Labs keep asking us for something to replace the water bath for their 13 x 75 mm sample tubes. They want a dry bath incubator with four exchangeable blocks and a hinged lid, holding 96 tubes at one temperature. Four people often share it, so each block's tubes need their own timer. The blocks must be the common 95 x 76 x 51 mm size, because labs already own some. It should hold anything from 5 °C above the room to 110 °C, shown to 0.1 °C, and get from 25 to 110 °C within 20 minutes. People want to see the tubes with the lid shut, open it with one gloved finger (5 N at most) and have it stay open. Keys must work through gloves, also at 5 N or less.

Bench space is tight: 410 mm deep, 270 wide and 250 high with the lid shut, cord not counted, and 8 kg at most so that one person can move it. It runs on 220 V through a standard C13 cord, and labs will put four on one 10 A strip. It has to pass IEC 61010-1. If the control fails, the blocks must never pass 150 °C, and it must stay off until somebody has looked at it. Tubes break, so 15 ml spilt among the blocks mustn't reach anything live. Everything gets wiped with 70% ethanol.

We'd sell about 1,000 a year, and I need it built for about €260 in parts and labour. Remember we're a small lab-instrument maker: two fitters with hand tools do the assembly, and our toolmaker can make slides that pull outwards but not cores that collapse inwards.

# The design

## What the heat-up time and the power strip allow

Four units on a 10 A strip get 2.5 A each, or 550 W at 220 V. I take 500 W, which draws 2.27 A and suits a 3 A fuse.

The heated metal comes to about 3.45 kg of aluminium: four blocks of 0.59 kg, a 0.98 kg plate and a 0.11 kg pressure plate. From 25 to 110 °C it needs 3.45 x 900 x 85 / 500 = 528 s, about 9 minutes before losses. That leaves more than half of the 20 minutes for losses.

The same blocks in brass would weigh about 7.4 kg, nearly the whole 8 kg, so they are aluminium.

## Placing four blocks, a keypad and a lid

| Choice | Taken | Alternative | Why it loses |
|---|---|---|---|
| Block layout | two by two, 190 x 152 mm | row of four, 304 x 95 mm | Crosswise, 304 mm exceeds the 270 mm width. Lengthwise, 304 plus 81 mm of sloped keypad leaves 25 mm for hinge, lagging, walls and nose, which take 97 mm here |
| Heating | one plate under all blocks | four heated plates | needs four heaters, sensors, cut-outs and triacs, for separate temperatures that nobody asked for |
| Carrying the hot stack | steel chassis and pillars | plastic shell | the shell would carry the heated weight while warm |
| Shell | moulded | folded steel cover | corner seams to close against spills, and a separate keypad frame |
| Keeping the lid open | its own weight, past balance | friction hinge | adds cost and opening force |

The keypad slopes at 35° in front of the well. Timing is electronic: each group has its own key and lamp.

## Heat into the blocks, not into the shell

The stack, from below, is chassis, 70 mm steel pillars, pan with felt mat, 14 mm steatite spacers, pressure plate, 1.5 mm mica heater, and a 12 mm plate. M4 studs tie it together. Taking 2.5 W/mK for steatite and 15 for stainless steel, the four supports pass about 0.09 W/K, or 8 W at 85 K.

Two M3 screws pull each block flat onto the plate. Their heads sit 41 mm down, so M3 x 16 screws reach 6 mm into the plate.

The frame round the blocks, the deck, touches the hot zone. ABS would soften there, so the deck is glass-filled PPS. Its bay wall is wrapped in 4 mm felt, and 28 vents a side let air through the housing. I estimate the ABS at 65 °C with the blocks at 110 °C; this is to be tested.

## A spill stays in the well

Every hole in the plate is blind. A 6 mm silicone sponge lies round the plate's raised bed, and the foot of the bay wall squeezes it by 1.5 mm. Free area round the blocks is 191.2 x 153.2 - 4 x 95 x 76 = 412 mm². Over 50 mm of depth that holds 20 ml.

A 3 mm sponge gasket, squeezed to 2 mm, closes the seam between deck and housing. One unbroken film covers keys, lamps and display.

## A lid that one finger opens

The lid weighs about 0.23 kg, with its centre of mass some 118 mm from the pin. At the tab, 232 mm out, that takes 0.23 x 9.81 x 118 / 232 = 1.1 N. Past about 70° its weight carries it on to the stop at 105°.

A 13 x 75 tube stands 31 mm out of its block. The lid clears the tubes by about 14 mm at the corner wells.

Deck and lid hold the pin in half grooves that open up and down in turn. Neither mould then needs a slide for the hinge.

## If the control fails

A triac switches the heater, and a Pt1000 in the plate gives the temperature. A bimetal cut-out on the plate, in series with the heater, opens at 130 °C and has to be reset by hand. Chassis and plate are both earthed. Along the chassis, mains wiring is clipped on one side and low voltage on the other.

## Pieces, materials and processes at 1,000 a year

| Piece | Material | Process | What it asks of the shape |
|---|---|---|---|
| Housing | ABS V0 | injection moulding | 2.8 mm wall, draft, outward slides for vents; board-screw pilots drilled afterwards, as they lie 35° off the pull |
| Deck | PPS-GF40 | injection moulding | drafted bay wall, half grooves |
| Lid | PC | injection moulding, polished | 2.5 mm wall, 6° draft |
| Blocks, heating plate | aluminium 6061-T6 | milled, anodised | stock drills, flat contact faces, plate's earth point masked |
| Chassis | steel DC01, 1.2 mm | laser, three bends, powder coat | earth points masked |
| Pan | galvanised steel, 1 mm | laser and bend | four folded walls |
| Pressure plate | aluminium 5052-H32 | laser | flat |
| Hinge pin | stainless spring steel 301 | turned | both ends alike |
| Lifting rod | stainless steel 303 | turned | both ends alike |
| Gasket, well seal, mat | foam, silicone sponge, felt | die cut | flat outlines |
| Overlay | PET film, 0.254 mm | formed, trimmed | low pads with sloped sides |
| Backing, label; pane | PET; PC | die cut | flat outlines |
| Boards | FR4 | etched, soldered | screws near the keys |

## What we buy

The C14 inlet comes with its fuse drawer and rocker as one snap-in unit. Heater, cut-out, sensor, display, tact switches, rods, pillars, spacers and feet are also catalogue parts or made to order. At this volume, making switches or hinge clips would only add cost.

## Putting it together with hand tools

1. Fit nuts, studs, feet, inlet and power board to the chassis.
2. Build plate, seal, heater, pressure plate, cut-out, sensor, pan and pillars as one stack, and screw it to the chassis.
3. Screw the control board into the housing, lay in the gasket, and clamp the deck to the housing's ledge with four rods. Add two nose rods, the pane and the overlay.
4. Plug in the harness and lower the top. Centre the bay with a gauge, then drive six screws from below.
5. Screw down the blocks, pin the lid, and test.

## Check against the brief

- **Tubes:** met. There are 96 wells of 13.5 mm, and the lid shuts over 75 mm tubes. The 15.4 mm pitch rules out wide caps.
- **Common blocks:** met for size, with 0.5 mm free round the group. A lab's own block without screw holes rests by weight alone and will heat more slowly. Blocks sit level with the deck, and our rod lifts only those with an M4 thread, so labs must be asked what threads theirs have, and rods made to match.
- **Four timers, view of the tubes:** the clear lid shows the tubes, though its 48 x 86 mm label hides the middle ones from straight above; they are seen at a slant. Four group keys with lamps serve the timers, whose circuit and software are still to be designed.
- **Range and 0.1 °C display:** provided for; accuracy and evenness between blocks to be tested.
- **Heat-up:** 9 minutes before losses; to be tested against 20.
- **Size:** met, at 369.5 x 242 x 219 mm against 410 x 270 x 250. Open, the lid reaches 382 mm high and about 100 mm behind the housing.
- **Mass:** met, at about 6.5 kg estimated against 8: 3.45 kg heated metal, 1.2 kg chassis and pan, the rest mouldings and bought parts.
- **Power strip and cord:** met at 220 V and the rated 500 W; 4 x 2.27 = 9.1 A, through a C14 inlet. With the mains 10% high, four units heating at once take the strip's full 10 A. That leaves nothing for electronics and heater tolerance, so the heater's rating has to be lowered to about 450 W before release; heat-up then takes about 10 minutes before losses.
- **Lid:** met, at 1.1 N against 5, and it stays open.
- **Keys:** about 4 N at full travel against 5, estimated; to be tested. The film adds to the switch's 2.6 N.
- **Failed control:** cut-out at 130 °C; overshoot below 150 °C to be tested. Resetting means taking the top off, so somebody does look.
- **Spill:** the well holds 20 ml against 15; the seal is to be tested. There is no drain, so the blocks come out for wiping.
- **Ethanol, IEC 61010-1:** to be tested. Ethanol can stress-crack the PC lid and ABS housing, so both need wiping trials. For the standard, surface temperatures, earth bonding and insulation distances must first be worked out; the power board's 5 V supply isn't in the model yet.
- **Toolmaker and fitters:** met; no collapsing cores. Assembly is mostly by screws, clips and adhesive films, but the heat-set inserts need a hot iron and the chassis's clinch parts a hand press.
- **€260:** not costed; parts and labour have to be added up before moulds are ordered. The single heating circuit, the combined inlet and the slide-free hinge serve it.

Weak spots that remain:
- A push on the open lid's tab reaches the stops about 29 times larger (235 mm against 8 mm), so the margin there is small. The strength of the lid's heels and the deck's stop ribs is still to be calculated, and they must be thickened if it falls short.
- Changing all the blocks means undoing eight screws of about a dozen turns each.
- The mat lies only 1.6 mm below the heater's screw heads.
- The fuse drawer is awkward to reach with a screwdriver.
- Some inside corners of housing and deck are sharp, where cracks can start; they need radii before the moulds are cut.

design.py (build123d, millimetres) builds the pieces and their assembly, and ends with product, the parts list, where each made piece names the folder of its shop programs. Its other words: bodies: what moves as one, the first standing still; joins: how the copies of a body hold; joints: a tree, each at 0 in the pose drawn; after: joints that move first; holds_by: the pair that keeps a setting, or hand, or load; flexible: thin and springy; stops: copies that meet at the end of a range; couples: gears, screws, belts and cables; followers: pushed along until they touch; springs: their two ends; cables: drawn only; order: each copy with the way it comes from, and how far; show: about six seconds of the product at work; comes_out: pulls right out; beside: lies by the product; in_place: wound, tied or threaded where it sits; carries: the load of its use; yearly: how many are made in a year; spec: the ratings, loads, sizes and flows of such a product. Part 1 of 2:

FILE: design.py
"""Four-block dry bath incubator. The origin lies on the bench under the middle of the block bay; the keypad faces +x."""
from functools import cache
from math import asin, atan, copysign, cos, degrees, radians, sin, tan

from build123d import *


BASE = (Align.CENTER, Align.CENTER, Align.MIN)
HANG = (Align.CENTER, Align.CENTER, Align.MAX)
SIDES, FLIP = (-1, 1), Rot(180, 0, 0)


def slope(angle):
    return tan(radians(angle))


def corners(x, y):
    return [(i * x, j * y) for i in SIDES for j in SIDES]


def at(places, z, turn=Rot()):
    return [Pos(x, y, z) * turn for x, y in places]


# Housing
WALL = 2.8
RIM, REAR, NOSE, HALF = 5, -120, 242, 116.5  # the foot of the walls
REAR_DRAFT, NOSE_DRAFT, SIDE_DRAFT = 2.4, 5.5, 3
NOSE_BOW, NOSE_R, REAR_R, EDGE_R = 4, 38, 5, 2
KNEE_X, KNEE_Z, KNEE_R, TOP_FALL, PANEL_ANGLE = 129, 171.5, 50, 1.8, 35
CHEEK, CHEEK_BAND, CHEEK_TOP, CHEEK_TOE, CHEEK_LEAN, CHEEK_R, CHEEK_BLEND = 4.5, 28, 138, 167, 14, 64, 60
VENT_LONG, VENT_WIDE, VENT_LEAN, VENT_PITCH, VENT_COUNT = 29, 4.5, 13, 10.3, 7
VENT_GROUPS, VENT_ROWS = (-50.5, 55.5), (63, 29)  # x in the upper row; z
ARCH_WIDE, ARCH_TOP, ARCH_R = 148, 80, 8
BEVEL, LEDGE_Z, LEDGE_WIDE = 4.5, 150, 4.9  # the ledge lies under the deck's skirt, far from the hot well
GASKET, GROOVE = 3, 2  # the deck's square gasket and the depth of its groove
PILOT, BOSS_D, RIB = 2.3, 6.5, 1.6  # for 2.9 tapping screws
DRAFT, SHUT_DRAFT = 0.6, 3.5  # on ribs and bores; where steel shuts on steel
TIES, TIE_LONG, TIE_STUD, EAR_D = corners(70, 88.2), 135, 12, 7  # four rods tie the deck to the chassis, through ears of the ledge
NOSE_TIES, NOSE_TIE_LONG = [(208, side * 72) for side in SIDES], 85  # two more hold the nose
INSERT_D, INSERT_LONG, INSERT_BOSS = 4, 6, 8  # M3 heat-set inserts for the rods
FLANK = Plane((0, -HALF, RIM), (1, 0, 0), (0, -1, slope(SIDE_DRAFT)))

# Keypad, in its own plane: x to the user's right, y up the slope
PANEL_DOWN, PANEL_SINK, PANEL_BEVEL = 61.5, 2.5, 55
OVERLAY_WIDE, OVERLAY_HIGH, EMBOSS, EMBOSS_LEAN = 192, 99, 0.5, 55
FILM = 0.254  # 10 mil, the thinnest film that can be formed
OVERLAY_R, OVERLAY_WAIST, OVERLAY_SWEEP = 16, -7, [(66, 32), (10, 54)]  # radius and turn of each arc below the waist
WINDOW, WINDOW_Y = (79, 16), 13
PANE, PANE_T, PANE_Y = (85, 22), 1, WINDOW_Y - 0.5  # it lies flush in a rebate, behind the film
BACKING, KEY_FREE, KEY_RECESS, RECESS_LEAN = 0.25, 4.5, 0.6, 40  # the adhesive layer keeps clear of each pad, and the housing is sunk under it
KEY_D, KEY_PITCH, GROUP_Y, LAMP_Y, LAMP_D = 12, 17.8, 32, 42.5, 3.2
GROUP_KEYS = [(i * KEY_PITCH, GROUP_Y) for i in (-2, -1, 1, 2)]
LAMPS = [(i * KEY_PITCH, LAMP_Y) for i in range(-2, 3)]
LONG_KEY, LONG_KEYS = 27, [(side * 70, y) for y in (18, -22) for side in SIDES]
ARROW_KEYS, ARROW_GAP = [(i * 27.5, -21.5) for i in (-1, 0, 1)], 7.5
SWITCHES = LONG_KEYS + [(x, y + 2) for x, y in GROUP_KEYS] + [(x, y + side * ARROW_GAP) for x, y in ARROW_KEYS for side in SIDES]  # the upper four clear the display
CAP_D, WIDE_CAP_D, CAP_HIGH, CAP_TOP, CAP_PLAY = 6, 10, 4, 1, 0.7  # caps on the stems; the long keys have the wide ones
LAMP_PORT, WINDOW_PORT, LAMP_SPACER = 4.6, (15, 81.5), 11
SWITCH_HIGH, STEM_D, KEY_TRAVEL, KEY_GAP, SWITCH_PINS = 16, 3.5, 0.25, 0.15, corners(3.25, 2.25)  # 6 x 6 tact switch
SNAP_D, SNAP_T, SNAP_RISE, SNAP_SEAT, SNAP_PRELOAD = 5, 0.05, 0.2, 1, 0.01  # the switch's snap dome stands on its rim, over the middle contact
STEM_PIP, STEM_FLANGE = (1, 0.3), 0.6  # the pip bears on the dome, which holds the flange up against the switch's cover
STEM_Z = SNAP_SEAT + SNAP_RISE + SNAP_T - SNAP_PRELOAD
KEY_CONTACT_Z = STEM_Z - KEY_TRAVEL - SNAP_T
CAP_Z = BACKING + EMBOSS - KEY_GAP
PCB, CONTROL_DEEP, CONTROL_PILOT, CONTROL_SIZE, CONTROL_Y = 1.6, SWITCH_HIGH + CAP_TOP - CAP_Z, 8.6, (166, 88), 5
CONTROL_SCREWS = [(-54, 34.5), (8.9, 34.5), (54, 34.5), (-50, -22), (13.75, -21.5), (50, -22)]  # the middle two stand between the keys
DISPLAY, BEZEL, DISPLAY_Y, DISPLAY_SPACER = (116, 37), (94, 27, 8.9), WINDOW_Y - 1, 2.5  # standard 20 x 2 module
DISPLAY_SCREWS = [(x, DISPLAY_Y + y) for x, y in corners(54, 14.5)]
DISPLAY_PINS = [(-55.5 + 2.54 * i, DISPLAY_Y + 2.54 * (3.5 - j)) for j in range(8) for i in range(2)]
SENSOR_PLUG, LINK_PLUG = (69, -2), (-69, -2)
PANEL = Plane((KNEE_X, 0, KNEE_Z), (0, 1, 0), (sin(radians(PANEL_ANGLE)), 0, cos(radians(PANEL_ANGLE)))).location * Pos(0, -PANEL_DOWN, -PANEL_SINK)

# Deck and hinge
DECK_Z, DECK_T, DECK_REAR, DECK_FRONT, DECK_HALF, DECK_BOW, DECK_R, DECK_EDGE = 160, 2.5, -112, 114, 94.5, 5, 21, 1
BAY, BAY_MOUTH = (191.2, 153.2), 0.5  # four heat blocks and 1 of play
BAY_WALL, LAGGING_T, LAGGING_HIGH = 3, 4, 45  # the bay's wall runs down to the plate's seal, and is lagged
HINGE_X, PIN_D, PIN_LONG, KNUCKLE_R, LID_OPEN = -118, 4, 166, 4.3, 105
BAR_HALF, LUG_Y, LUG_WIDE, LUG_SLOT, MID_SLOT, END_SLOT = 91, 49, 34.5, 14, 35, 79
BAR_RIBS, STOP_RIBS, STOP_T, LUG_PLAY = (11, 30, 68, 84), (45, 53), 2.4, 0.3
HEEL, HEEL_PAD, LUG_TOP = 9.5, (3, 0.5), 5
CLIP_GROOVE, CLIP_D, CLIP_T, CLIP_SLOT = (3.2, 0.65), 7, 0.6, 1.4  # DIN 6799 clips keep the pin in
LUG_IN, LUG_OUT = LUG_Y - LUG_WIDE / 2, LUG_Y + LUG_WIDE / 2
DECK_GROOVES = [(-1, MID_SLOT / 2, 1), (MID_SLOT / 2, LUG_IN, -1), (LUG_OUT, END_SLOT, -1), (END_SLOT, BAR_HALF + LUG_PLAY, 1)]
LID_GROOVES = [(LUG_IN - LUG_PLAY, LUG_Y - LUG_SLOT / 2, -1), (LUG_Y - LUG_SLOT / 2, LUG_Y + LUG_SLOT / 2, 1), (LUG_Y + LUG_SLOT / 2, LUG_OUT + LUG_PLAY, -1)]
PIN_SEAT = PIN_D + 0.25

# Lid
LID_T, LID_REAR, LID_FRONT, LID_HALF, LID_BOW, LID_CORNER, LID_DRAFT = 2.5, -113, 111.5, 92.5, 5, 19, 6
LID_TOP, DOME_R, LID_CROWN, LID_EDGE = 219.5, 480, 4, 9
LABEL, LABEL_R, LABEL_Z, LABEL_T = (48, 86), 8, 215, 0.2
TAB_X, TAB_Z, TAB_WIDE, LUG_RIB_TOP = 117.5, 187, 33, 194
PIP_D, PIP_HIGH = 2, 0.4
PIPS = [(LID_REAR + LID_T / 2, side * 71) for side in SIDES] + [(82, side * (LID_HALF - LID_T / 2)) for side in SIDES]  # the lid rests on these
LID_Z = DECK_Z + PIP_HIGH

# Heat blocks: wells for 13 x 75 tubes
BLOCK, BLOCK_GAP, BLOCK_EDGE = (95, 76, 51), 0.2, 0.2
BLOCK_FOOT, BLOCK_HOLE = 1.5, 4  # lead-in chamfer; wide holes for the M3 screws
WELL_D, WELL_DEEP, WELL_POINT, WELL_MOUTH = 13.5, 42, 140, 0.5
WELLS = [(15.4 * (i - 2.5), side * y) for i in range(6) for y in (10, 29) for side in SIDES]
BLOCK_SCREW_X, SINK_D, SINK_DEEP = 43.5, 6, 41
LIFT_SINK, LIFT_THREAD = 5, 10  # M4, its length
BLOCKS = corners((BLOCK[0] + BLOCK_GAP) / 2, (BLOCK[1] + BLOCK_GAP) / 2)
BLOCK_SCREWS = [(x + side * BLOCK_SCREW_X, y) for x, y in BLOCKS for side in SIDES]
ROD_D, ROD_LONG, ROD_THREAD, ROD_RELIEF, KNOB_D, KNOB_FLAT, KNOB_TAP = 5, 70, 6.5, 1.5, 16, 7, 7.2

# Chassis and heater stack
FOOT_D, FOOT_HIGH, FEET = 20, 8, [(x, side * 88) for x in (-88, 190) for side in SIDES]
CHASSIS_T, CHASSIS_REAR, CHASSIS_FLANK, CHASSIS_STEP, CHASSIS_HALF, CHASSIS_NOSE = 1.2, -113.4, 117, 128, 112.5, 236.5
BACK_WIDE, BACK_TOP, FLANK_X, FLANK_HIGH = 170, 85, (-92, 108), 8
FLOOR_Z = FOOT_HIGH + CHASSIS_T
TIE_Z, NOSE_TIE_Z = FLOOR_Z + TIE_LONG, FLOOR_Z + NOSE_TIE_LONG
PILLARS, PILLAR_HIGH, PILLAR_TAP, SPACER_D, SPACER_HIGH = corners(70, 66), 70, 12, 10, 14
PLATE, PLATE_TAP, PLATE_MOUTH, STUD_IN = (200, 162, 12), 9, 0.75, 6  # all its holes are blind, so that spills stay in the well
HEATER, HEATER_T, PRESSURE_T = (195, 157), 1.5, 1.5
HEATER_SCREWS = corners(38, 33) + [(side * 85, 0) for side in SIDES] + [(0, side * 66) for side in SIDES]
PAN, PAN_T, PAN_HIGH, HATCH_D = PLATE[:2], 1, 17, 56
MAT, MAT_T, MAT_HATCH, MAT_HOLE = (196, 158), 10, HATCH_D + 8, SPACER_D + 2  # it stays clear of the heater's screws
PAN_Z = FLOOR_Z + PILLAR_HIGH
PRESSURE_Z = PAN_Z + PAN_T + SPACER_HIGH
PLATE_Z = PRESSURE_Z + PRESSURE_T + HEATER_T
BED_Z = PLATE_Z + PLATE[2]
CUTOUT_SCREWS, SENSOR_AT, BOND_AT = [(-12, 0), (12, 0)], (0, -18), (0, 18)
BED, SEAL, SEAL_T, SEAL_SQUEEZE = (189, 151), (204, 166), 6, 1.5  # the seal lies flush round the plate's raised bed; its brim overhangs plate and pan
INLET_AT, INLET_BODY, INLET_GRIP = (32, 28), (46.8, 27.3), 1.5
INLET_HOLE = [size + 0.4 for size in INLET_BODY]  # hole and grip leave room for the powder coat
STUDS = [(-60, -5), (-35, -5)]  # the first stud takes the inlet's earth alone
MAINS_CLIPS, HEATER_CLIP, SENSOR_CLIPS = [(-30, 45), (60, 45)], (80, 18), [(35, -45), (145, -80)]  # mains runs at +y, low voltage at -y
WALL_CLIP = FLANK.offset(-WALL).location * Pos(172, 75) * FLIP * Rot(Z=-90)
POWER_X, POWER_SIZE, POWER_SCREWS, STANDOFF = 168, (80, 120), corners(35, 55), 8
POWER_Z = FOOT_HIGH + STANDOFF
TRIAC_AT, TRIAC_LEGS, TRIAC_HOLE, SINK_PINS = (20, 28), [(-4, 2.54), (-8, 0), (-4, -2.54)], 18, [(0, -12.7), (0, 12.7)]
MAINS_PLUG, HEATER_PLUG, LOGIC_PLUG, PLUG_PITCH = (-32, 38), (-32, 18), (14, -50), 7.92
INLET = Plane((CHASSIS_REAR, *INLET_AT), (0, -1, 0), (-1, 0, 0)).location
SOCKET_X, DRAWER_X, ROCKER_X, ROCKER_TILT, INLET_DEEP, INLET_TABS = 13, -2, -15.5, 12, 22, [(-18, -5), (-12, 5), (13, 0)]
ROCKER_UNDER, ROCKER_BOSS, ROCKER_WELL = 2.5, (10, 5), (5.6, 15, 15)  # a round boss under the rocker swings in the switch's well
PLUNGER_D, PLUNGER_LONG, PLUNGER_BORE = 3, 7.5, 3.2
SPRING_WIRE, SPRING_D, SPRING_COILS, SPRING_FREE, SPRING_SEAT = 0.4, 3, 8, 10, 2
BLADE_T, BLADE_SIZE, BLADE_EARS = 0.5, (5.2, 11.2, 7), (7, 1.2)  # the ears lie in grooves of the well
FULCRUM, CONTACT_Y = 12.5, (3.7, 4.5)  # how deep the blade rocks, and from where to where it lands
ROCKER, BLADE = Pos(ROCKER_X, 0, 0) * Rot(ROCKER_TILT, 0, 0), Pos(ROCKER_X, 0, -FULCRUM) * Rot(-ROCKER_TILT, 0, 0)
PLUNGER_TIP = (FULCRUM * cos(radians(ROCKER_TILT)) - BLADE_T - PLUNGER_D / 2) / cos(radians(2 * ROCKER_TILT)) + PLUNGER_D / 2
SPRING_FOOT = PLUNGER_LONG - PLUNGER_TIP


def bowed(rear, front, half, bow, corner):
    """A plan with a bowed front and round front corners."""
    with BuildSketch() as plan:
        with BuildLine():
            Polyline((front - bow, half), (rear, half), (rear, -half), (front - bow, -half))
            ThreePointArc((front - bow, -half), (front, 0), (front - bow, half))
        make_face()
        fillet(plan.vertices().group_by(Axis.X)[-1], corner)
    return plan.sketch


def deck_plan(grow, rear):
    return bowed(rear, DECK_FRONT + grow, DECK_HALF + grow, DECK_BOW, DECK_R + grow)


def deck_ring(outside, inside):
    """A band that follows the deck's edge, between two distances inward from it."""
    return deck_plan(-outside, DECK_REAR + outside) - deck_plan(-inside, DECK_REAR + inside)


def bay_plan(grow):
    return RectangleRounded(BAY[0] + 2 * grow, BAY[1] + 2 * grow, 0.6 + grow, mode=Mode.PRIVATE)


KEY_PADS = [(LONG_KEYS, LONG_KEY, KEY_D), (GROUP_KEYS, KEY_D, KEY_D), (ARROW_KEYS, KEY_D, KEY_D + 2 * ARROW_GAP)]


def key_plan(grow=0):
    with BuildSketch() as plan:
        for places, wide, high in KEY_PADS:
            with Locations(places):
                SlotOverall(max(wide, high) + 2 * grow, KEY_D + 2 * grow, rotation=90 * (high > wide)) if wide != high else Circle(KEY_D / 2 + grow)
    return plan.sketch


def overlay_plan(grow=0):
    x, y, r = OVERLAY_WIDE / 2 + grow, OVERLAY_HIGH / 2 + grow, OVERLAY_R + grow
    with BuildSketch() as plan:
        with BuildLine():
            edge = Line((x, y - r), (x, OVERLAY_WAIST))
            for radius, turn in OVERLAY_SWEEP:
                edge = JernArc(edge @ 1, edge % 1, radius + grow, -turn)
            JernArc((x, y - r), (0, 1), r, 90)
            mirror(about=Plane.YZ)
            TangentArc(edge @ 1, (-(edge @ 1).X, (edge @ 1).Y), tangent=edge % 1)
            Line((x - r, y), (r - x, y))
        make_face()
    return plan.sketch


@cache
def hull(inset):
    """The housing's outer body, taken in by inset."""
    top_fall, panel_fall = slope(TOP_FALL), slope(PANEL_ANGLE)
    flank = FLANK.offset(-inset)
    with BuildPart() as cheek:
        with BuildSketch(flank) as outline:
            high = CHEEK_TOP - RIM
            Polygon((-200, -60), (CHEEK_TOE + 60 * slope(CHEEK_LEAN), -60), (CHEEK_TOE - high * slope(CHEEK_LEAN), high), (-200, high), align=None)
            fillet(outline.vertices().group_by(Axis.Y)[-1].sort_by(Axis.X)[-1], CHEEK_R)
        extrude(amount=CHEEK, taper=Vector(CHEEK, CHEEK_BAND).get_angle(Vector(1, 0)))
    with BuildPart() as body:
        for rise in (-100, 180):
            with BuildSketch(Plane.XY.offset(RIM + rise)):
                add(bowed(-220, NOSE - inset - rise * slope(NOSE_DRAFT), HALF - inset / cos(radians(SIDE_DRAFT)) - rise * slope(SIDE_DRAFT), NOSE_BOW, NOSE_R - inset))
        loft(ruled=True)
        add([cheek.part, cheek.part.mirror(Plane.XZ)])
        with BuildSketch(Plane.XZ) as profile:
            rear, knee = REAR + inset, Vector(KNEE_X - inset * slope((PANEL_ANGLE + TOP_FALL) / 2), KNEE_Z - inset)
            top = knee.Y - (knee.X - rear) * top_fall
            Polygon((rear, RIM), (260, RIM), (260, knee.Y - (260 - knee.X) * panel_fall), knee, (rear + (top - RIM) * slope(REAR_DRAFT), top), align=None)
            fillet(profile.vertices().sort_by(Axis.Y)[-1], KNEE_R - inset)
        extrude(amount=150, both=True, mode=Mode.INTERSECT)
        cheek_edges = [e for e in body.edges() if min(abs(flank.to_local_coords(e @ 0.5).Z - h) for h in (0, CHEEK)) < 0.01 and RIM + 1 < (e @ 0.5).Z < CHEEK_TOP + 1 and REAR + 20 < (e @ 0.5).X < CHEEK_TOE]
        fillet(cheek_edges + [e for e in body.edges() if any((e @ 0.5 - Vector((c @ 0.5).X, -(c @ 0.5).Y, (c @ 0.5).Z)).length < 0.01 for c in cheek_edges)], CHEEK_BLEND)
        fillet(body.faces().sort_by(Axis.X)[0].edges().filter_by(lambda e: abs(e.center().Y) > 50), REAR_R - inset)
        if not inset:
            roof = body.faces().filter_by(lambda f: f.normal_at().Z > 0.5)
            fillet([e for f in roof for e in f.edges() if abs(e.center().Y) > 50 or not 0 < e.center().X < 200], EDGE_R)
    return body.part


@cache
def deck_pocket(inset):
    """The bevelled pocket that takes the deck, open to the rear."""
    roof = Plane((0, 0, KNEE_Z - KNEE_X * slope(TOP_FALL) + 0.5), (1, 0, slope(TOP_FALL)), (-slope(TOP_FALL), 0, 1))
    with BuildPart() as pocket:
        for plane, grow in ((Plane.XY.offset(LEDGE_Z - inset - GROOVE * bool(inset)), 0.3), (Plane.XY.offset(DECK_Z - 1 - inset / 2), 0.5), (roof.offset(-inset / 2), BEVEL + 0.5), (Plane.XY.offset(180), BEVEL + 1)):
            with BuildSketch(plane):
                add(deck_plan(grow + inset, -130))
        loft(ruled=True)
    return pocket.part


@cache
def panel_recess(inset):
    with BuildPart() as recess:
        with BuildSketch(Plane(PANEL).offset(-inset)):
            add(overlay_plan(0.3 + inset * slope((90 - PANEL_BEVEL) / 2)))
        with BuildSketch(Plane(PANEL).offset(PANEL_SINK + 0.5 - inset)):
            add(overlay_plan(0.3 + inset * slope((90 - PANEL_BEVEL) / 2) + (PANEL_SINK + 0.5) * slope(PANEL_BEVEL)))
        loft(ruled=True)
    return recess.part


@cache
def housing_form(inset):
    return hull(inset) - deck_pocket(inset) - panel_recess(inset)


@cache
def vents():
    with BuildPart() as slots:
        with BuildSketch(Plane.XZ):
            with Locations([(x + (VENT_ROWS[0] - z) * slope(VENT_LEAN), z) for x in VENT_GROUPS for z in VENT_ROWS]):
                with GridLocations(VENT_PITCH, 0, VENT_COUNT, 1):
                    SlotOverall(VENT_LONG, VENT_WIDE, rotation=90 + VENT_LEAN)
        extrude(amount=130, both=True)
    return slots.part


def arch():
    with BuildPart() as cut:
        with BuildSketch(Plane.YZ.offset(REAR - 2)) as outline:
            with Locations((0, ARCH_TOP)):
                Trapezoid(ARCH_WIDE + 4, ARCH_TOP, 87, align=(Align.CENTER, Align.MAX))
            fillet(outline.vertices().group_by(Axis.Y)[-1], ARCH_R)
        extrude(amount=12)
    return cut.part


def ledge_opening():
    with BuildPart() as cut:
        with BuildSketch(Plane.XY.offset(LEDGE_Z - GROOVE - WALL)):
            add(deck_plan(-LEDGE_WIDE, DECK_REAR + LEDGE_WIDE))
        extrude(amount=GROOVE + WALL + 1, taper=-DRAFT)
    return cut.part


def keypad_holes():
    long = len(LONG_KEYS)
    with BuildPart() as holes:  # upright for the mould and under the overlay
        for places, d, deep in ((SWITCHES[:long], WIDE_CAP_D + 2 * CAP_PLAY, WALL / 2), (SWITCHES[long:], CAP_D + 2 * CAP_PLAY, WALL / 2), (LAMPS, LAMP_PORT, WALL * 0.75)):
            with Locations([(PANEL * Pos(x, y, -deep)).position for x, y in places]):
                Cone(d / 2 - 7 * slope(SHUT_DRAFT), d / 2 + 7 * slope(SHUT_DRAFT), 14)
        with BuildSketch(Plane((PANEL * Pos(0, PANE_Y, -PANE_T)).position + (0, 0, 12), (1, 0, 0), (0, 0, 1))):
            RectangleRounded(*WINDOW_PORT, 2)
        extrude(amount=-22, taper=SHUT_DRAFT)
    return holes.part


@cache
def make_housing(drill=True):
    with BuildPart() as nose_bosses:  # each is ribbed to the nose's wall
        with Locations(at(NOSE_TIES, NOSE_TIE_Z)):
            Cone(INSERT_BOSS / 2, INSERT_BOSS / 2 + 20 * slope(DRAFT), 20, align=BASE)
        with BuildSketch(Plane.XY.offset(NOSE_TIE_Z + 1)):
            with Locations(NOSE_TIES):
                Rectangle(25, 1.3, align=(Align.MIN, Align.CENTER))
        extrude(amount=19, taper=-DRAFT)
        add(housing_form(WALL / 2), mode=Mode.INTERSECT)
    with BuildPart() as housing:
        add(housing_form(0))
        add([housing_form(WALL), arch()], mode=Mode.SUBTRACT)
        add(ledge_opening(), mode=Mode.SUBTRACT)
        add(vents(), mode=Mode.SUBTRACT)
        add(nose_bosses.part)
        with Locations(at(NOSE_TIES, NOSE_TIE_Z)):
            Cylinder(INSERT_D / 2, INSERT_LONG, align=BASE, mode=Mode.SUBTRACT)
            Cone(INSERT_D / 2 - 0.1, INSERT_D / 2 - 0.3, TIE_STUD + 1.5, align=BASE, mode=Mode.SUBTRACT)
        with BuildSketch(Plane.XY.offset(LEDGE_Z - GROOVE - WALL)):
            with Locations([(x, y + copysign(1, y)) for x, y in TIES]):
                SlotCenterToCenter(2, EAR_D, rotation=90)
        extrude(amount=GROOVE + WALL, taper=DRAFT)
        with Locations(at(TIES, TIE_Z)):
            Cylinder(EAR_D / 2 - 0.2, WALL, align=BASE)
            Cylinder(1.7, TIE_STUD, align=BASE, mode=Mode.SUBTRACT)
        with BuildSketch(Plane.XY.offset(LEDGE_Z)):
            add(deck_ring(-0.1, GASKET + 0.3))
        extrude(amount=-GROOVE, mode=Mode.SUBTRACT)
        with BuildSketch(Plane(PANEL).offset(-KEY_RECESS)):
            add(key_plan())
        extrude(amount=2, taper=-RECESS_LEAN, mode=Mode.SUBTRACT)
        with BuildSketch(Plane(PANEL).offset(-PANE_T)):
            with Locations((0, PANE_Y)):
                RectangleRounded(PANE[0] + 0.6, PANE[1] + 0.6, 1)
        extrude(amount=2, taper=-RECESS_LEAN, mode=Mode.SUBTRACT)
        add(keypad_holes(), mode=Mode.SUBTRACT)
        seat, root = (Plane(PANEL).offset(-deep) for deep in (CONTROL_DEEP, WALL - 0.5))
        lean = (CONTROL_DEEP - WALL + 0.5) * slope(PANEL_ANGLE + 2)
        for x, y in CONTROL_SCREWS:  # bosses that lean with the pull
            for plane, d, long in ((seat, BOSS_D - 0.7, 0.2), (root, BOSS_D - 0.3, lean + 0.2)):
                with BuildSketch(plane):
                    with Locations((x, y + long / 2)):
                        SlotCenterToCenter(long, d, rotation=90)
            loft()
        if drill:
            with Locations([seat.location * Pos(x, y) * FLIP for x, y in CONTROL_SCREWS]):
                add(drilled(PILOT, CONTROL_PILOT), mode=Mode.SUBTRACT)
    return housing.part


def pin_grooves(spans, d=PIN_SEAT):
    # room for the hinge pin: half grooves that open up (1) and down (-1) in turn, so that the mould needs no slide
    with BuildPart() as grooves:
        for y0, y1, way in spans:
            with BuildPart():
                with BuildSketch(Plane((HINGE_X, y0 - 1, DECK_Z), (1, 0, 0), (0, -1, 0))):
                    Circle(d / 2)
                    Polygon((-d / 2, 0), (d / 2, 0), (d / 2 + 0.1, way * 8), (-d / 2 - 0.1, way * 8), align=None)
                extrude(amount=y1 - y0 + 2, dir=(0, 1, 0))
                with BuildSketch(Plane((HINGE_X, (y0 + y1) / 2, DECK_Z - way * d), (1, 0, 0), (0, 0, way))):
                    Rectangle(2 * d, y1 - y0 - 2 * d * slope(SHUT_DRAFT))
                extrude(amount=d + 9, taper=-SHUT_DRAFT, mode=Mode.INTERSECT)
        mirror(about=Plane.XZ)
    return grooves.part


@cache
def make_deck():
    with BuildPart() as bar:
        for y0, y1 in ((0, LUG_IN - LUG_PLAY), (LUG_OUT + LUG_PLAY, BAR_HALF)):
            with BuildSketch(Plane.XZ.offset(-y0)):
                with Locations((HINGE_X, DECK_Z)):
                    Circle(KNUCKLE_R)
                    Rectangle(DECK_REAR + 1 - HINGE_X, DECK_T, align=(Align.MIN, Align.MAX))
            extrude(amount=y0 - y1)
        pad = HINGE_X + HEEL_PAD[1] / sin(radians(LID_OPEN))
        stop = [(down, pad + down * slope(LID_OPEN - 90)) for down in (KNUCKLE_R + 0.2, HEEL)]  # the lid's heels land on these
        for places, thick, shape in ((BAR_RIBS, RIB, [(2, HINGE_X - 1), (9, DECK_REAR - 2)]), (STOP_RIBS, STOP_T, stop)):
            for y in places:
                for down, x in shape:
                    with BuildSketch(Plane.XY.offset(DECK_Z - down)):
                        with Locations((x, y)):
                            Rectangle(DECK_REAR + 1 - x, thick + 0.2 - 2 * down * slope(DRAFT), align=(Align.MIN, Align.CENTER))
                loft()
        with BuildSketch(Plane((HINGE_X - 1.5, END_SLOT, DECK_Z))):
            Rectangle(CLIP_D + 4, CLIP_SLOT)
        extrude(amount=KNUCKLE_R + 1, both=True, taper=-1, mode=Mode.SUBTRACT)
        mirror(about=Plane.XZ)
    under = Plane.XY.offset(DECK_Z - DECK_T)
    with BuildPart() as deck:
        with BuildSketch(Plane.XY.offset(DECK_Z)):
            add(deck_plan(0, DECK_REAR))
        extrude(amount=LEDGE_Z - DECK_Z, taper=DRAFT)
        fillet(deck.faces().sort_by(Axis.Z)[-1].edges().sort_by(Axis.X)[1:], DECK_EDGE)
        with BuildSketch(under):
            add(deck_plan(-DECK_T, DECK_REAR + DECK_T))
        extrude(amount=-10, taper=-DRAFT, mode=Mode.SUBTRACT)
        with BuildSketch(under):
            add(bay_plan(BAY_WALL))
        extrude(amount=BED_Z - SEAL_SQUEEZE - under.origin.Z, taper=DRAFT)
        with BuildSketch(Plane.XY.offset(DECK_Z - DECK_EDGE)) as throat:
            add(bay_plan(0))
        extrude(amount=-BLOCK[2] - 5, taper=-DRAFT, mode=Mode.SUBTRACT)
        extrude(throat.sketch, DECK_EDGE, taper=-degrees(atan(BAY_MOUTH / DECK_EDGE)), mode=Mode.SUBTRACT)
        fillet(deck.faces().sort_by(Axis.Z)[0].edges(), 0.5)
        with BuildSketch(under):
            with Locations(TIES):
                Circle(INSERT_BOSS / 2 + 0.3)
        extrude(amount=LEDGE_Z - under.origin.Z, taper=DRAFT)
        with Locations(at(TIES, LEDGE_Z)):
            Cylinder(INSERT_D / 2, INSERT_LONG + 1.5, align=BASE, mode=Mode.SUBTRACT)
        add(bar.part)
        add(pin_grooves(DECK_GROOVES), mode=Mode.SUBTRACT)
    return deck.part


def make_gasket():
    with BuildPart() as gasket:
        with BuildSketch():
            add(deck_ring(0.1, GASKET + 0.1))
        extrude(amount=GASKET)
    return gasket.part


@cache
def lid_form(inset):
    """The lid's dome with its label recess, taken in by inset."""
    across = inset / cos(radians(LID_DRAFT))
    with BuildPart() as dome:
        with BuildSketch(Plane.XY.offset(LID_Z)) as plan:
            add(bowed(LID_REAR + across, LID_FRONT - across, LID_HALF - across, LID_BOW, LID_CORNER - across))
            fillet(plan.vertices().group_by(Axis.X)[0], LID_CORNER - across)
        extrude(amount=LID_TOP - DECK_Z + 5, taper=LID_DRAFT)
        with BuildSketch(Plane.XY.offset(LID_TOP - DOME_R)):
            with BuildLine():
                crown, edge = DOME_R - inset, DOME_R - inset - LID_CROWN
                Polyline((edge, -100), (0, -100), (0, 100), (edge, 100))
                ThreePointArc((edge, 100), (crown, 0), (edge, -100))
            make_face()
        revolve(axis=Axis((0, 0, LID_TOP - DOME_R), (0, -1, 0)), revolution_arc=180, mode=Mode.INTERSECT)
        fillet(dome.faces().sort_by(Axis.Z)[-1].edges(), LID_EDGE - inset)
        with BuildSketch(Plane.XY.offset(LABEL_Z - inset)):
            grow = 0.5 + 0.6 * inset
            RectangleRounded(LABEL[0] + 2 * grow, LABEL[1] + 2 * grow, LABEL_R + grow)
        extrude(amount=10, taper=-30, mode=Mode.SUBTRACT)
    return dome.part


def finger_recess(inset):
    # a flat under the tab, where the mould's core comes up outside the wall
    x = LID_FRONT - (TAB_Z - DECK_Z) * slope(LID_DRAFT) - 0.4 - inset
    lean, flare = ((TAB_Z - DECK_Z) * slope(angle) for angle in (DRAFT, SHUT_DRAFT))
    with BuildPart() as recess:
        for z, back, side in ((TAB_Z + inset, 0, inset + flare), (DECK_Z, lean, inset + flare - lean)) if inset else ((TAB_Z, 0, 0), (DECK_Z, -lean, flare)):
            with BuildSketch(Plane.XY.offset(z)):
                with Locations((x + back, 0)):
                    Rectangle(12 - 2 * back, TAB_WIDE + 2 * side, align=(Align.MIN, Align.CENTER))
        loft()
    return recess.part


@cache
def make_lid():
    with BuildPart() as lug:
        with BuildSketch(Plane((HINGE_X, LUG_Y, DECK_Z), (1, 0, 0), (0, -1, 0))):
            Circle(KNUCKLE_R)
            reach = LID_REAR - HINGE_X + 1.5
            pad, drop = HEEL_PAD
            Polygon((-HEEL, -drop), (pad - HEEL, -drop), (pad + drop - HEEL, 0), (reach, 0), (reach, LUG_TOP), (-3, LUG_TOP), (0.1 - HEEL, 2.4), align=None)
        extrude(amount=LUG_WIDE / 2, both=True)
        for y in (LUG_IN + 1.3, LUG_OUT - 1.3):
            for z, long, thick in ((DECK_Z + 3, 9, 2.4), (LUG_RIB_TOP, 1, 1.6)):
                with BuildSketch(Plane.XY.offset(z)):
                    with Locations((LID_REAR + 1.2 + (z - DECK_Z) * slope(LID_DRAFT), y)):
                        Rectangle(long, thick, align=(Align.MAX, Align.CENTER))
            loft()
        mirror(about=Plane.XZ)
    with BuildPart() as lid:
        add(lid_form(0))
        add(lid_form(LID_T) - finger_recess(LID_T + 0.2), mode=Mode.SUBTRACT)
        add(finger_recess(0), mode=Mode.SUBTRACT)
        with BuildSketch(Plane.XY.offset(TAB_Z)) as tab:
            with Locations((TAB_X, 0)):
                Rectangle(10.5, TAB_WIDE, align=(Align.MAX, Align.CENTER))
            fillet(tab.vertices().group_by(Axis.X)[-1], 3)
        extrude(amount=LID_T)
        add(lug.part)
        with Locations(at(PIPS, DECK_Z)):
            Cone(PIP_D / 2 - 0.2, PIP_D / 2, PIP_HIGH, align=BASE)
        add(pin_grooves(LID_GROOVES), mode=Mode.SUBTRACT)
    return lid.part


def make_hinge_pin():
    with BuildPart() as pin:
        Cylinder(PIN_D / 2, PIN_LONG)
        chamfer(pin.edges().filter_by(GeomType.CIRCLE), 0.5)
        with Locations([(0, 0, side * END_SLOT - CLIP_GROOVE[1] / 2) for side in SIDES]):
            add(tube(PIN_D + 1, *CLIP_GROOVE), mode=Mode.SUBTRACT)
    return pin.part


def make_label():
    with BuildPart() as label:
        with BuildSketch():
            RectangleRounded(*LABEL, LABEL_R)
        extrude(amount=LABEL_T)
    return label.part


def key_pads():
    """What the embossing punch raises from z = 0."""
    with BuildPart() as pads:
        extrude(key_plan(), EMBOSS, taper=EMBOSS_LEAN)
    return pads.part


def make_overlay():
    """One unbroken clear film over keys, lamps and display."""
    with BuildPart() as overlay:
        extrude(overlay_plan(), FILM, dir=(0, 0, 1))
        add(Pos(0, 0, FILM) * key_pads())
        add(key_pads(), mode=Mode.SUBTRACT)
    return overlay.part


def make_backing():
    """The overlay's adhesive layer: a closed border, open behind keys, lamps and display."""
    low, high = WINDOW_Y + WINDOW[1] / 2 + 3, LAMP_Y + LAMP_D / 2 + 0.5
    with BuildPart() as backing:
        with BuildSketch():
            add(overlay_plan())
            add(key_plan(KEY_FREE).faces().filter_by(lambda f: f.center().Y < low), mode=Mode.SUBTRACT)
            with Locations([(side * 1.5 * KEY_PITCH, (low + high) / 2) for side in SIDES]):
                RectangleRounded(KEY_PITCH + KEY_D + 2 * KEY_FREE, high - low, KEY_D / 2, mode=Mode.SUBTRACT)
            with Locations((0, WINDOW_Y)):
                RectangleRounded(*WINDOW, 0.5, mode=Mode.SUBTRACT)
            with Locations((0, LAMP_Y)):
                Circle(LAMP_D / 2, mode=Mode.SUBTRACT)
        extrude(amount=BACKING)
    return backing.part


def make_pane():
    with BuildPart() as pane:
        with BuildSketch():
            RectangleRounded(*PANE, 1)
        extrude(amount=PANE_T)
    return pane.part


def drilled(d, deep, point=118, mouth=0):
    """What a drill takes out, down from z = 0; mouth is its chamfer."""
    with BuildPart() as hole:
        with BuildSketch(Plane.XZ):
            Polygon((0, 0), (0, -deep - d / 2 / slope(point / 2)), (d / 2, -deep), *[(d / 2, -mouth)] * bool(mouth), (d / 2 + mouth, 0), align=None)
        revolve(axis=Axis.Z)
    return hole.part


def make_block():
    with BuildPart() as block:
        Box(*BLOCK, align=HANG)
        chamfer(block.edges().group_by(Axis.Z)[0], BLOCK_FOOT)
        chamfer(block.edges().group_by(Axis.Z)[-1], BLOCK_EDGE)
        with Locations(WELLS):
            add(drilled(WELL_D, WELL_DEEP, WELL_POINT, WELL_MOUTH), mode=Mode.SUBTRACT)
        with Locations([(side * BLOCK_SCREW_X, 0) for side in SIDES]):
            CounterBoreHole(BLOCK_HOLE / 2, SINK_D / 2, SINK_DEEP)
        CounterBoreHole(2, SINK_D / 2, LIFT_SINK, LIFT_SINK + LIFT_THREAD)
        add(drilled(3.3, LIFT_SINK + LIFT_THREAD + 2), mode=Mode.SUBTRACT)
    return block.part


def make_lifting_rod():
    with BuildPart() as rod:
        with BuildSketch(Plane.XZ):
            end = ROD_LONG / 2 + ROD_THREAD
            Polygon((0, 0), (ROD_D / 2, 0), (ROD_D / 2, ROD_LONG / 2), (1.5, ROD_LONG / 2), (1.5, ROD_LONG / 2 + ROD_RELIEF), (2, ROD_LONG / 2 + ROD_RELIEF), (2, end - 0.5), (1.5, end), (0, end), align=None)
            mirror(about=Plane.XZ)
        revolve(axis=Axis.Z)
    return rod.part


PLATE_UNDERSIDE = [*CUTOUT_SCREWS, SENSOR_AT, BOND_AT, *HEATER_SCREWS]


def make_plate():
    with BuildPart() as plate:
        for size, radius, high in ((PLATE[:2], 3, PLATE[2] - SEAL_T), (BED, 1, PLATE[2])):
            with BuildSketch():
                RectangleRounded(*size, radius)
            extrude(amount=high)
        for places, d, drill in ((at(BLOCK_SCREWS, PLATE[2]) + at(PLATE_UNDERSIDE, 0, FLIP), 3, 2.5), (at(PILLARS, 0, FLIP), 4, 3.3)):
            with Locations(places):
                Cylinder(d / 2, PLATE_TAP, align=HANG, mode=Mode.SUBTRACT)
                add(drilled(drill, PLATE_TAP + 1.1), mode=Mode.SUBTRACT)
        with Locations(at(BLOCK_SCREWS, PLATE[2])):  # countersinks lead the block screws in
            Cone(1.5, 1.5 + PLATE_MOUTH, PLATE_MOUTH, align=HANG, mode=Mode.SUBTRACT)
    return plate.part


def heater_plan(play=0):
    with BuildSketch() as plan:
        RectangleRounded(*HEATER, 3)
        for places, d in (([(0, 0)], HATCH_D), (PILLARS, 4.5 + play), (HEATER_SCREWS, 3.4 + play)):
            with Locations(places):
                Circle(d / 2, mode=Mode.SUBTRACT)
    return plan.sketch


def make_pressure_plate():
    with BuildPart() as plate:
        extrude(heater_plan(), PRESSURE_T)
    return plate.part


def make_mat():
    with BuildPart() as mat:
        with BuildSketch():
            RectangleRounded(*MAT, 3)
            Circle(MAT_HATCH / 2, mode=Mode.SUBTRACT)
            with Locations(PILLARS):
                Circle(MAT_HOLE / 2, mode=Mode.SUBTRACT)
        extrude(amount=MAT_T)
    return mat.part


def make_seal():
    with BuildPart() as seal:
        with BuildSketch():
            RectangleRounded(*SEAL, 3)
            RectangleRounded(*BED, 1, mode=Mode.SUBTRACT)
        extrude(amount=SEAL_T)
    return seal.part


def flange(long, high, t):
    """A right-angled bend, inside radius t, that leaves a sheet's edge along +x and stands high above its underside."""
    with BuildPart() as bent:
        with BuildSketch(Plane.XZ):
            with Locations((0, 2 * t)):
                Circle(2 * t)
                Circle(t, mode=Mode.SUBTRACT)
            Rectangle(2 * t, 2 * t, align=Align.MIN, mode=Mode.INTERSECT)
            with Locations((t, 2 * t)):
                Rectangle(t, high - 2 * t, align=Align.MIN)
        extrude(amount=long / 2, both=True)
    return bent.part


def chassis_floor():
    bend = 2 * CHASSIS_T
    with BuildSketch() as floor:
        add(bowed(0, CHASSIS_NOSE, CHASSIS_HALF, NOSE_BOW, NOSE_R - WALL))
        with Locations((CHASSIS_REAR + bend, 0)):
            Rectangle(CHASSIS_STEP - CHASSIS_REAR - bend, 2 * (CHASSIS_FLANK - bend), align=(Align.MIN, Align.CENTER))
        for places, d in ((TIES + NOSE_TIES, 4), (PILLARS, 4.5), (FEET, 5.4), (STUDS, 4), ([(POWER_X + x, y) for x, y in POWER_SCREWS], 4.2)):
            with Locations(places):
                Circle(d / 2, mode=Mode.SUBTRACT)
    return floor.sketch


def make_chassis():
    bend = 2 * CHASSIS_T
    with BuildPart() as chassis:
        extrude(chassis_floor(), CHASSIS_T)
        with Locations(Pos(CHASSIS_REAR + bend, 0) * Rot(Z=180)):
            add(flange(BACK_WIDE, BACK_TOP - FOOT_HIGH, CHASSIS_T))
        with Locations([Pos(sum(FLANK_X) / 2, side * (CHASSIS_FLANK - bend)) * Rot(Z=side * 90) for side in SIDES]):
            add(flange(FLANK_X[1] - FLANK_X[0], FLANK_HIGH, CHASSIS_T))
        with Locations(Pos(0, 0, -FOOT_HIGH) * INLET):
            Box(*INLET_HOLE, 4, mode=Mode.SUBTRACT)
    return chassis.part


def pan_floor():
    with BuildSketch() as floor:
        Rectangle(PAN[0] - 4 * PAN_T, PAN[1] - 4 * PAN_T)
        Circle(HATCH_D / 2, mode=Mode.SUBTRACT)
        with Locations(PILLARS):
            Circle(2.25, mode=Mode.SUBTRACT)
    return floor.sketch


def make_pan():
    with BuildPart() as pan:
        extrude(pan_floor(), PAN_T)
        for turn, reach, long in ((0, *PAN), (90, *PAN[::-1])):
            with PolarLocations(reach / 2 - 2 * PAN_T, 2, turn):
                add(flange(long - 4 * PAN_T, PAN_HIGH, PAN_T))
    return pan.part


def board(size, centre, screws, holes):
    with BuildPart() as laminate:
        with BuildSketch():
            with Locations(centre):
                RectangleRounded(*size, 2)
            for places, d in [(screws, 3.2), *holes]:
                with Locations(places):
                    Circle(d / 2, mode=Mode.SUBTRACT)
        extrude(amount=PCB)
    return laminate.part


def moved(points, by):
    return [(x + a, y + b) for x, y in by for a, b in points]


LAMP_PINS = [(-1.27, 0), (1.27, 0)]


def make_control_board():
    return board(CONTROL_SIZE, (0, CONTROL_Y), CONTROL_SCREWS + DISPLAY_SCREWS, [(moved(SWITCH_PINS, SWITCHES), 1.1), (moved(LAMP_PINS, LAMPS), 0.9), (DISPLAY_PINS, 1)])


def make_power_board():
    return board(POWER_SIZE, (0, 0), POWER_SCREWS, [(moved(TRIAC_LEGS, [TRIAC_AT]), 1.1), (moved(SINK_PINS, [TRIAC_AT]), 2.5)])


# Bought parts, drawn simply


def make_inlet():
    """IEC 60320 C14 inlet with a fuse drawer and a rocker, snapped into its panel."""
    with BuildPart() as inlet:
        with BuildSketch():
            RectangleRounded(INLET_BODY[0] + 4.2, INLET_BODY[1] + 3.7, 2.5)
        extrude(amount=2.5)
        Box(*INLET_BODY, INLET_DEEP, align=HANG)
        with BuildSketch(Plane.XZ):
            edge = INLET_HOLE[0] / 2
            Polygon((edge - 1, -INLET_GRIP), (edge - 1, -8), (edge + 0.6, -INLET_GRIP), align=None)
            mirror(about=Plane.YZ)
        extrude(amount=4, both=True)
        with BuildSketch(Plane.XY.offset(2.5)) as mouth:
            with Locations((SOCKET_X, 0)):
                Rectangle(16.5, 24.5)
            chamfer(mouth.vertices().group_by(Axis.X)[-1], 4.5)
            with Locations((DRAWER_X, 0)):
                Rectangle(8.2, 24.2)
        extrude(amount=-17, mode=Mode.SUBTRACT)
        for x, y, long in ((-2, -7, 12), (-2, 7, 12), (2, 0, 15)):
            with Locations((SOCKET_X + x, y, -14.5)):
                Box(4, 2, long, align=BASE)
        with BuildSketch(Plane.YZ.offset(ROCKER_X)):  # the rocker stops on the two slopes of its pocket's floor
            ridge = -ROCKER_UNDER / cos(radians(ROCKER_TILT))
            Polygon((0, ridge), (9, ridge - 9 * slope(ROCKER_TILT)), (9, 7), (0, 7), align=None)
            mirror(about=Plane.YZ)
        extrude(amount=5.5, both=True, mode=Mode.SUBTRACT)
        with Locations((ROCKER_X, 0, 0)):
            Box(*ROCKER_WELL, align=HANG, mode=Mode.SUBTRACT)
            Box(*[size + 0.3 for size in BLADE_EARS], ROCKER_WELL[2], align=HANG, mode=Mode.SUBTRACT)
            Cylinder(1.05, 14, rotation=(0, 90, 0), mode=Mode.SUBTRACT)
        with BuildSketch(Plane.YZ.offset(ROCKER_X)):  # the blade rocks on the fuse's terminal, from a dead rest at +y to the live tab's contact at -y
            floor = -ROCKER_WELL[2]
            Polygon((0, floor), (0.8, floor), (0, -FULCRUM), align=None)
            Polygon(*[(y, floor) for y in CONTACT_Y], *[(y, -FULCRUM - y * slope(ROCKER_TILT)) for y in CONTACT_Y[::-1]], align=None)
            mirror(about=Plane.YZ)
        extrude(amount=2, both=True)
        with Locations([(x, y, -INLET_DEEP) for x, y in INLET_TABS]):
            Box(4.8, 0.8, 8, align=HANG)
    return inlet.part

def make_rocker():
    with BuildPart() as rocker:
        with BuildSketch(Plane.YZ):
            Polygon((-7.5, 5.5), (-7, -ROCKER_UNDER), (7, -ROCKER_UNDER), (7.5, 5.5), (0, 4.2), align=None)
        extrude(amount=5.3, both=True)
        Cylinder(1, 13.6, rotation=(0, 90, 0))
        with Locations((0, 0, -FULCRUM / 2 / cos(radians(ROCKER_TILT)))):
            Cylinder(ROCKER_BOSS[0] / 2, ROCKER_BOSS[1], rotation=(0, 90, 0))
        with Locations((0, 0, SPRING_SEAT)):
            Cylinder(PLUNGER_BORE / 2, SPRING_SEAT + FULCRUM, align=HANG, mode=Mode.SUBTRACT)
    return rocker.part


def make_plunger():
    with BuildPart() as plunger:
        with Locations((0, 0, PLUNGER_D / 2)):
            Sphere(PLUNGER_D / 2)
            Cylinder(PLUNGER_D / 2, PLUNGER_LONG - PLUNGER_D / 2, align=BASE)
    return plunger.part


def make_contact_blade():
    """A see-saw whose horns straddle the rocker's boss; both snap over as the plunger crosses the fulcrum."""
    wide, long, high = BLADE_SIZE
    with BuildPart() as blade:
        with BuildSketch(Plane.YZ):
            with Locations((0, high)):
                RectangleRounded(long, 2 * high, 2 * BLADE_T)
                RectangleRounded(long - 2 * BLADE_T, 2 * (high - BLADE_T), BLADE_T, mode=Mode.SUBTRACT)
            split(bisect_by=Plane.XZ.offset(-high))
        extrude(amount=wide / 2, both=True)
        Box(*BLADE_EARS, BLADE_T, align=BASE)
    return blade.part


def make_fuse_drawer():
    with BuildPart() as drawer:
        Box(8, 24, 17, align=HANG)
        with Locations((1.5, 0, -11)):
            Box(8, 20.2, 5, mode=Mode.SUBTRACT)
        with Locations((4, 0, -1.5)):
            Box(3, 6, 1.5, align=HANG, mode=Mode.SUBTRACT)
    return drawer.part


def tube(outside, bore, high):
    with BuildPart() as ring:
        Cylinder(outside / 2, high, align=BASE)
        if bore:
            Cylinder(bore / 2, high, align=BASE, mode=Mode.SUBTRACT)
    return ring.part


def make_heater():
    with BuildPart() as heater:
        with BuildSketch():
            add(heater_plan(1.5))
            with Locations((HATCH_D / 2, 0)):
                Rectangle(20, 24)
        extrude(amount=-HEATER_T)
        with Locations([(22, side * 7, -HEATER_T) for side in SIDES]):
            Cylinder(1.5, 6, align=HANG)
    return heater.part


def make_cutout():
    with BuildPart() as cutout:
        with BuildSketch():
            SlotCenterToCenter(24, 7)
            with Locations(CUTOUT_SCREWS):
                Circle(1.7, mode=Mode.SUBTRACT)
        extrude(amount=-0.6)
        Cylinder(8, 11, align=HANG)
        Cylinder(1.5, 16, align=HANG)  # reset button
        with Locations([(0, side * 5, -11) for side in SIDES]):
            Box(4.8, 0.8, 8, align=HANG)
    return cutout.part


def make_sensor():
    with BuildPart() as sensor:
        Cylinder(1.5, 6, align=BASE)
        with BuildSketch():
            RegularPolygon(3, 6, major_radius=False)
        extrude(amount=-4)
        Cylinder(2, 12, align=HANG)
    return sensor.part


def make_lug(bore):
    with BuildPart() as lug:
        add(tube(2 * bore - 0.6, bore, 0.8))
        with Locations((bore / 2 + 0.3, 0, 0)):
            Box(5, 3.4, 0.8, align=(Align.MIN, Align.CENTER, Align.MIN))
        with Locations((bore / 2 + 4, 0, 0)):
            Box(6, 3.4, 3, align=(Align.MIN, Align.CENTER, Align.MIN))
    return lug.part


def make_pillar(d, flats, high):
    with BuildPart() as pillar:
        with BuildSketch():
            RegularPolygon(flats / 2, 6, major_radius=False)
        extrude(amount=high)
        with Locations((0, 0, 0), (0, 0, high)):
            Cylinder(d / 2, 2 * PILLAR_TAP, mode=Mode.SUBTRACT)
    return pillar.part


def make_tie_rod(high):
    with BuildPart() as rod:
        with BuildSketch():
            RegularPolygon(5.5 / 2, 6, major_radius=False)
        extrude(amount=high)
        Cylinder(1.5, high + TIE_STUD, align=BASE)
        Cylinder(1.5, PILLAR_TAP, align=BASE, mode=Mode.SUBTRACT)
    return rod.part


def make_lagging():
    """Felt tape, once round the bay's wall."""
    with BuildPart() as lagging:
        for grow, mode in ((LAGGING_T, Mode.ADD), (0, Mode.SUBTRACT)):
            with BuildSketch():
                add(bay_plan(BAY_WALL + grow))
            extrude(amount=-LAGGING_HIGH, taper=DRAFT, mode=mode)
    return lagging.part


def make_foot():
    with BuildPart() as foot:
        Cone(FOOT_D / 2 - 1.5, FOOT_D / 2, FOOT_HIGH, align=BASE)
        Cylinder(2.1, FOOT_HIGH, align=BASE, mode=Mode.SUBTRACT)
        Cylinder(4.5, FOOT_HIGH - 3, align=BASE, mode=Mode.SUBTRACT)
    return foot.part


def make_switch():
    with BuildPart() as switch:
        Box(6, 6, 3.5, align=BASE)
        with Locations([(x, y, 1.5) for x, y in SWITCH_PINS]):
            Cylinder(0.5, 4.7, align=HANG)
        with Locations((0, 0, SNAP_SEAT)):
            Cylinder(1.8, 3, align=BASE, mode=Mode.SUBTRACT)
            Cylinder(SNAP_D / 2 + 0.05, STEM_Z + STEM_PIP[1] + STEM_FLANGE - SNAP_SEAT, align=BASE, mode=Mode.SUBTRACT)
            Cylinder(SNAP_D / 2 - 0.2, SNAP_SEAT - KEY_CONTACT_Z, align=HANG, mode=Mode.SUBTRACT)
    return switch.part


def make_key_dome():
    with BuildPart() as dome:
        with BuildSketch(Plane.XZ):
            with BuildLine():
                under, over = [TangentArc((0, SNAP_RISE + z), (SNAP_D / 2, z), tangent=(1, 0)) for z in (0, SNAP_T)]
                for end in (0, 1):
                    Line(under @ end, over @ end)
            make_face()
        revolve(axis=Axis.Z)
    return dome.part


def make_stem():
    with BuildPart() as stem:
        Cylinder(STEM_PIP[0] / 2, STEM_PIP[1], align=BASE)
        with Locations((0, 0, STEM_PIP[1])):
            Cylinder(SNAP_D / 2 - 0.1, STEM_FLANGE, align=BASE)
            Cylinder(STEM_D / 2, SWITCH_HIGH - STEM_Z - STEM_PIP[1], align=BASE)
    return stem.part


def make_cap(d):
    with BuildPart() as cap:
        Cylinder(d / 2, CAP_HIGH, align=HANG)
        fillet(cap.edges().sort_by(Axis.Z)[-1], 0.4)
        with Locations((0, 0, -CAP_TOP)):
            Cylinder(STEM_D / 2, CAP_HIGH, align=HANG, mode=Mode.SUBTRACT)
    return cap.part


def make_lamp():
    with BuildPart() as lamp:
        Cylinder(1.9, 1, align=BASE)
        Cylinder(1.5, 5.2, align=BASE)
        fillet(lamp.edges().sort_by(Axis.Z)[-1], 1.3)
        with Locations(LAMP_PINS):
            Cylinder(0.4, LAMP_SPACER + 3, align=HANG)
    return lamp.part


def make_lamp_spacer():
    with BuildPart() as spacer:
        Cylinder(2, LAMP_SPACER, align=BASE)
        with Locations(LAMP_PINS):
            Cylinder(0.45, LAMP_SPACER, align=BASE, mode=Mode.SUBTRACT)
    return spacer.part


def make_display():
    with BuildPart() as display:
        with Locations((0, DISPLAY_Y)):
            Box(*DISPLAY, PCB, align=BASE)
        with Locations((0, DISPLAY_Y, PCB)):
            Box(*BEZEL, align=BASE)
        with Locations(DISPLAY_SCREWS):
            Cylinder(1.75, PCB, align=BASE, mode=Mode.SUBTRACT)
        with Locations(DISPLAY_PINS):
            Cylinder(0.45, DISPLAY_SPACER + 3, align=HANG)
    return display.part


def make_heat_sink():
    with BuildPart() as sink:
        with BuildSketch():
            Rectangle(3, 30)
            with Locations([(0, side * y) for y in (8.5, 12.7, 16.8) for side in SIDES]):
                Rectangle(12.7, 1.4)
            with Locations((0, -15), (0, 15)):
                Rectangle(3, 4)
        extrude(amount=25.4)
        with Locations(SINK_PINS):
            Cylinder(1.2, 3.5, align=HANG)
        with Locations((0, 0, TRIAC_HOLE)):
            Cylinder(1.5, 4, rotation=(0, 90, 0), mode=Mode.SUBTRACT)
    return sink.part


def make_triac():
    """TO-220, its middle lead formed forward for creepage."""
    with BuildPart() as triac:
        with Locations((-1.5, 0, 5.5)):
            Box(1.3, 10, 15.5, align=(Align.MAX, Align.CENTER, Align.MIN))
            Box(4.5, 10, 9, align=(Align.MAX, Align.CENTER, Align.MIN))
        with Locations([(x, y, 5.5) for x, y in TRIAC_LEGS]):
            Cylinder(0.5, 8.7, align=HANG)
        with Locations((-6, 0, 5.5)):
            Box(5, 1, 0.6)
        with Locations((0, 0, TRIAC_HOLE)):
            Cylinder(1.8, 8, rotation=(0, 90, 0), mode=Mode.SUBTRACT)
    return triac.part


def make_knob():
    with BuildPart() as knob:
        Sphere(KNOB_D / 2)
        split(bisect_by=Plane.XY.offset(-KNOB_FLAT))
        with Locations((0, 0, -KNOB_FLAT)):
            Cylinder(2, KNOB_TAP, align=BASE, mode=Mode.SUBTRACT)
    return knob.part


def screw(d, long, head_d, head_high, socket=0):
    """A socket cap screw, or without socket a pan head with a cross recess."""
    with BuildPart() as part:
        Cylinder(head_d / 2, head_high, align=BASE)
        fillet(part.edges().sort_by(Axis.Z)[-1], 0.3 if socket else head_high / 2)
        Cylinder(d / 2, long, align=HANG)
        with BuildSketch(Plane.XY.offset(head_high)):
            RegularPolygon(socket / 2, 6, major_radius=False) if socket else [Rectangle(d, 0.7, rotation=turn) for turn in (0, 90)]
        extrude(amount=-head_high / 2, mode=Mode.SUBTRACT)
    return part.part


def make_nut(d, flats, high):
    with BuildPart() as nut:
        with BuildSketch():
            RegularPolygon(flats / 2, 6, major_radius=False)
            Circle(d / 2, mode=Mode.SUBTRACT)
        extrude(amount=high)
    return nut.part


def make_e_clip():
    with BuildPart() as clip:
        add(tube(CLIP_D, CLIP_GROOVE[0], CLIP_T))
        Box(CLIP_D, 2.7, CLIP_T, align=(Align.MIN, Align.CENTER, Align.MIN), mode=Mode.SUBTRACT)
    return clip.part


def make_grommet():
    with BuildPart() as grommet:
        add(Pos(0, 0, -1) * tube(HATCH_D + 6, HATCH_D - 2, PAN_T + 2))
        add(tube(HATCH_D + 6, HATCH_D, PAN_T), mode=Mode.SUBTRACT)
    return grommet.part


def make_wire_clip():
    with BuildPart() as clip:
        Box(19, 19, 2, align=BASE)
        Box(8, 12, 7, align=BASE)
        with Locations((0, 0, 2)):
            Box(8, 9, 3.5, align=BASE, mode=Mode.SUBTRACT)
    return clip.part


def make_insert():
    with BuildPart() as insert:
        add(Pos(0, 0, -INSERT_LONG) * tube(INSERT_D, 3, INSERT_LONG))
    return insert.part


def make_clinch_nut():
    with BuildPart() as nut:
        add([tube(7.9, 4, 2), Pos(0, 0, -0.9) * tube(5.4, 4, 0.9)])
    return nut.part


BLOCK_Z = BED_Z + BLOCK[2]
CONTROL, POWER = PANEL * Pos(0, 0, -CONTROL_DEEP), Pos(POWER_X, 0, POWER_Z + PCB)
ROD_DIP = degrees(asin((KNOB_D / 2 - 2) / (KNOB_FLAT + ROD_LONG + ROD_THREAD - 0.5)))
ROD = Pos(60, 140, KNOB_D / 2) * Rot(0, 90 - ROD_DIP, 0)

if __name__ == "__main__":
    tapping, m3_pan, m3_long, m4_pan = screw(2.9, 9.5, 5.5, 2.4), screw(3, 6, 5.6, 2.4), screw(3, 10, 5.6, 2.4), screw(4, 8, 8, 3.1)
    m3_cap, plate_stud = screw(3, 16, 5.5, 3, 2.5), Cylinder(2, 30, align=HANG)
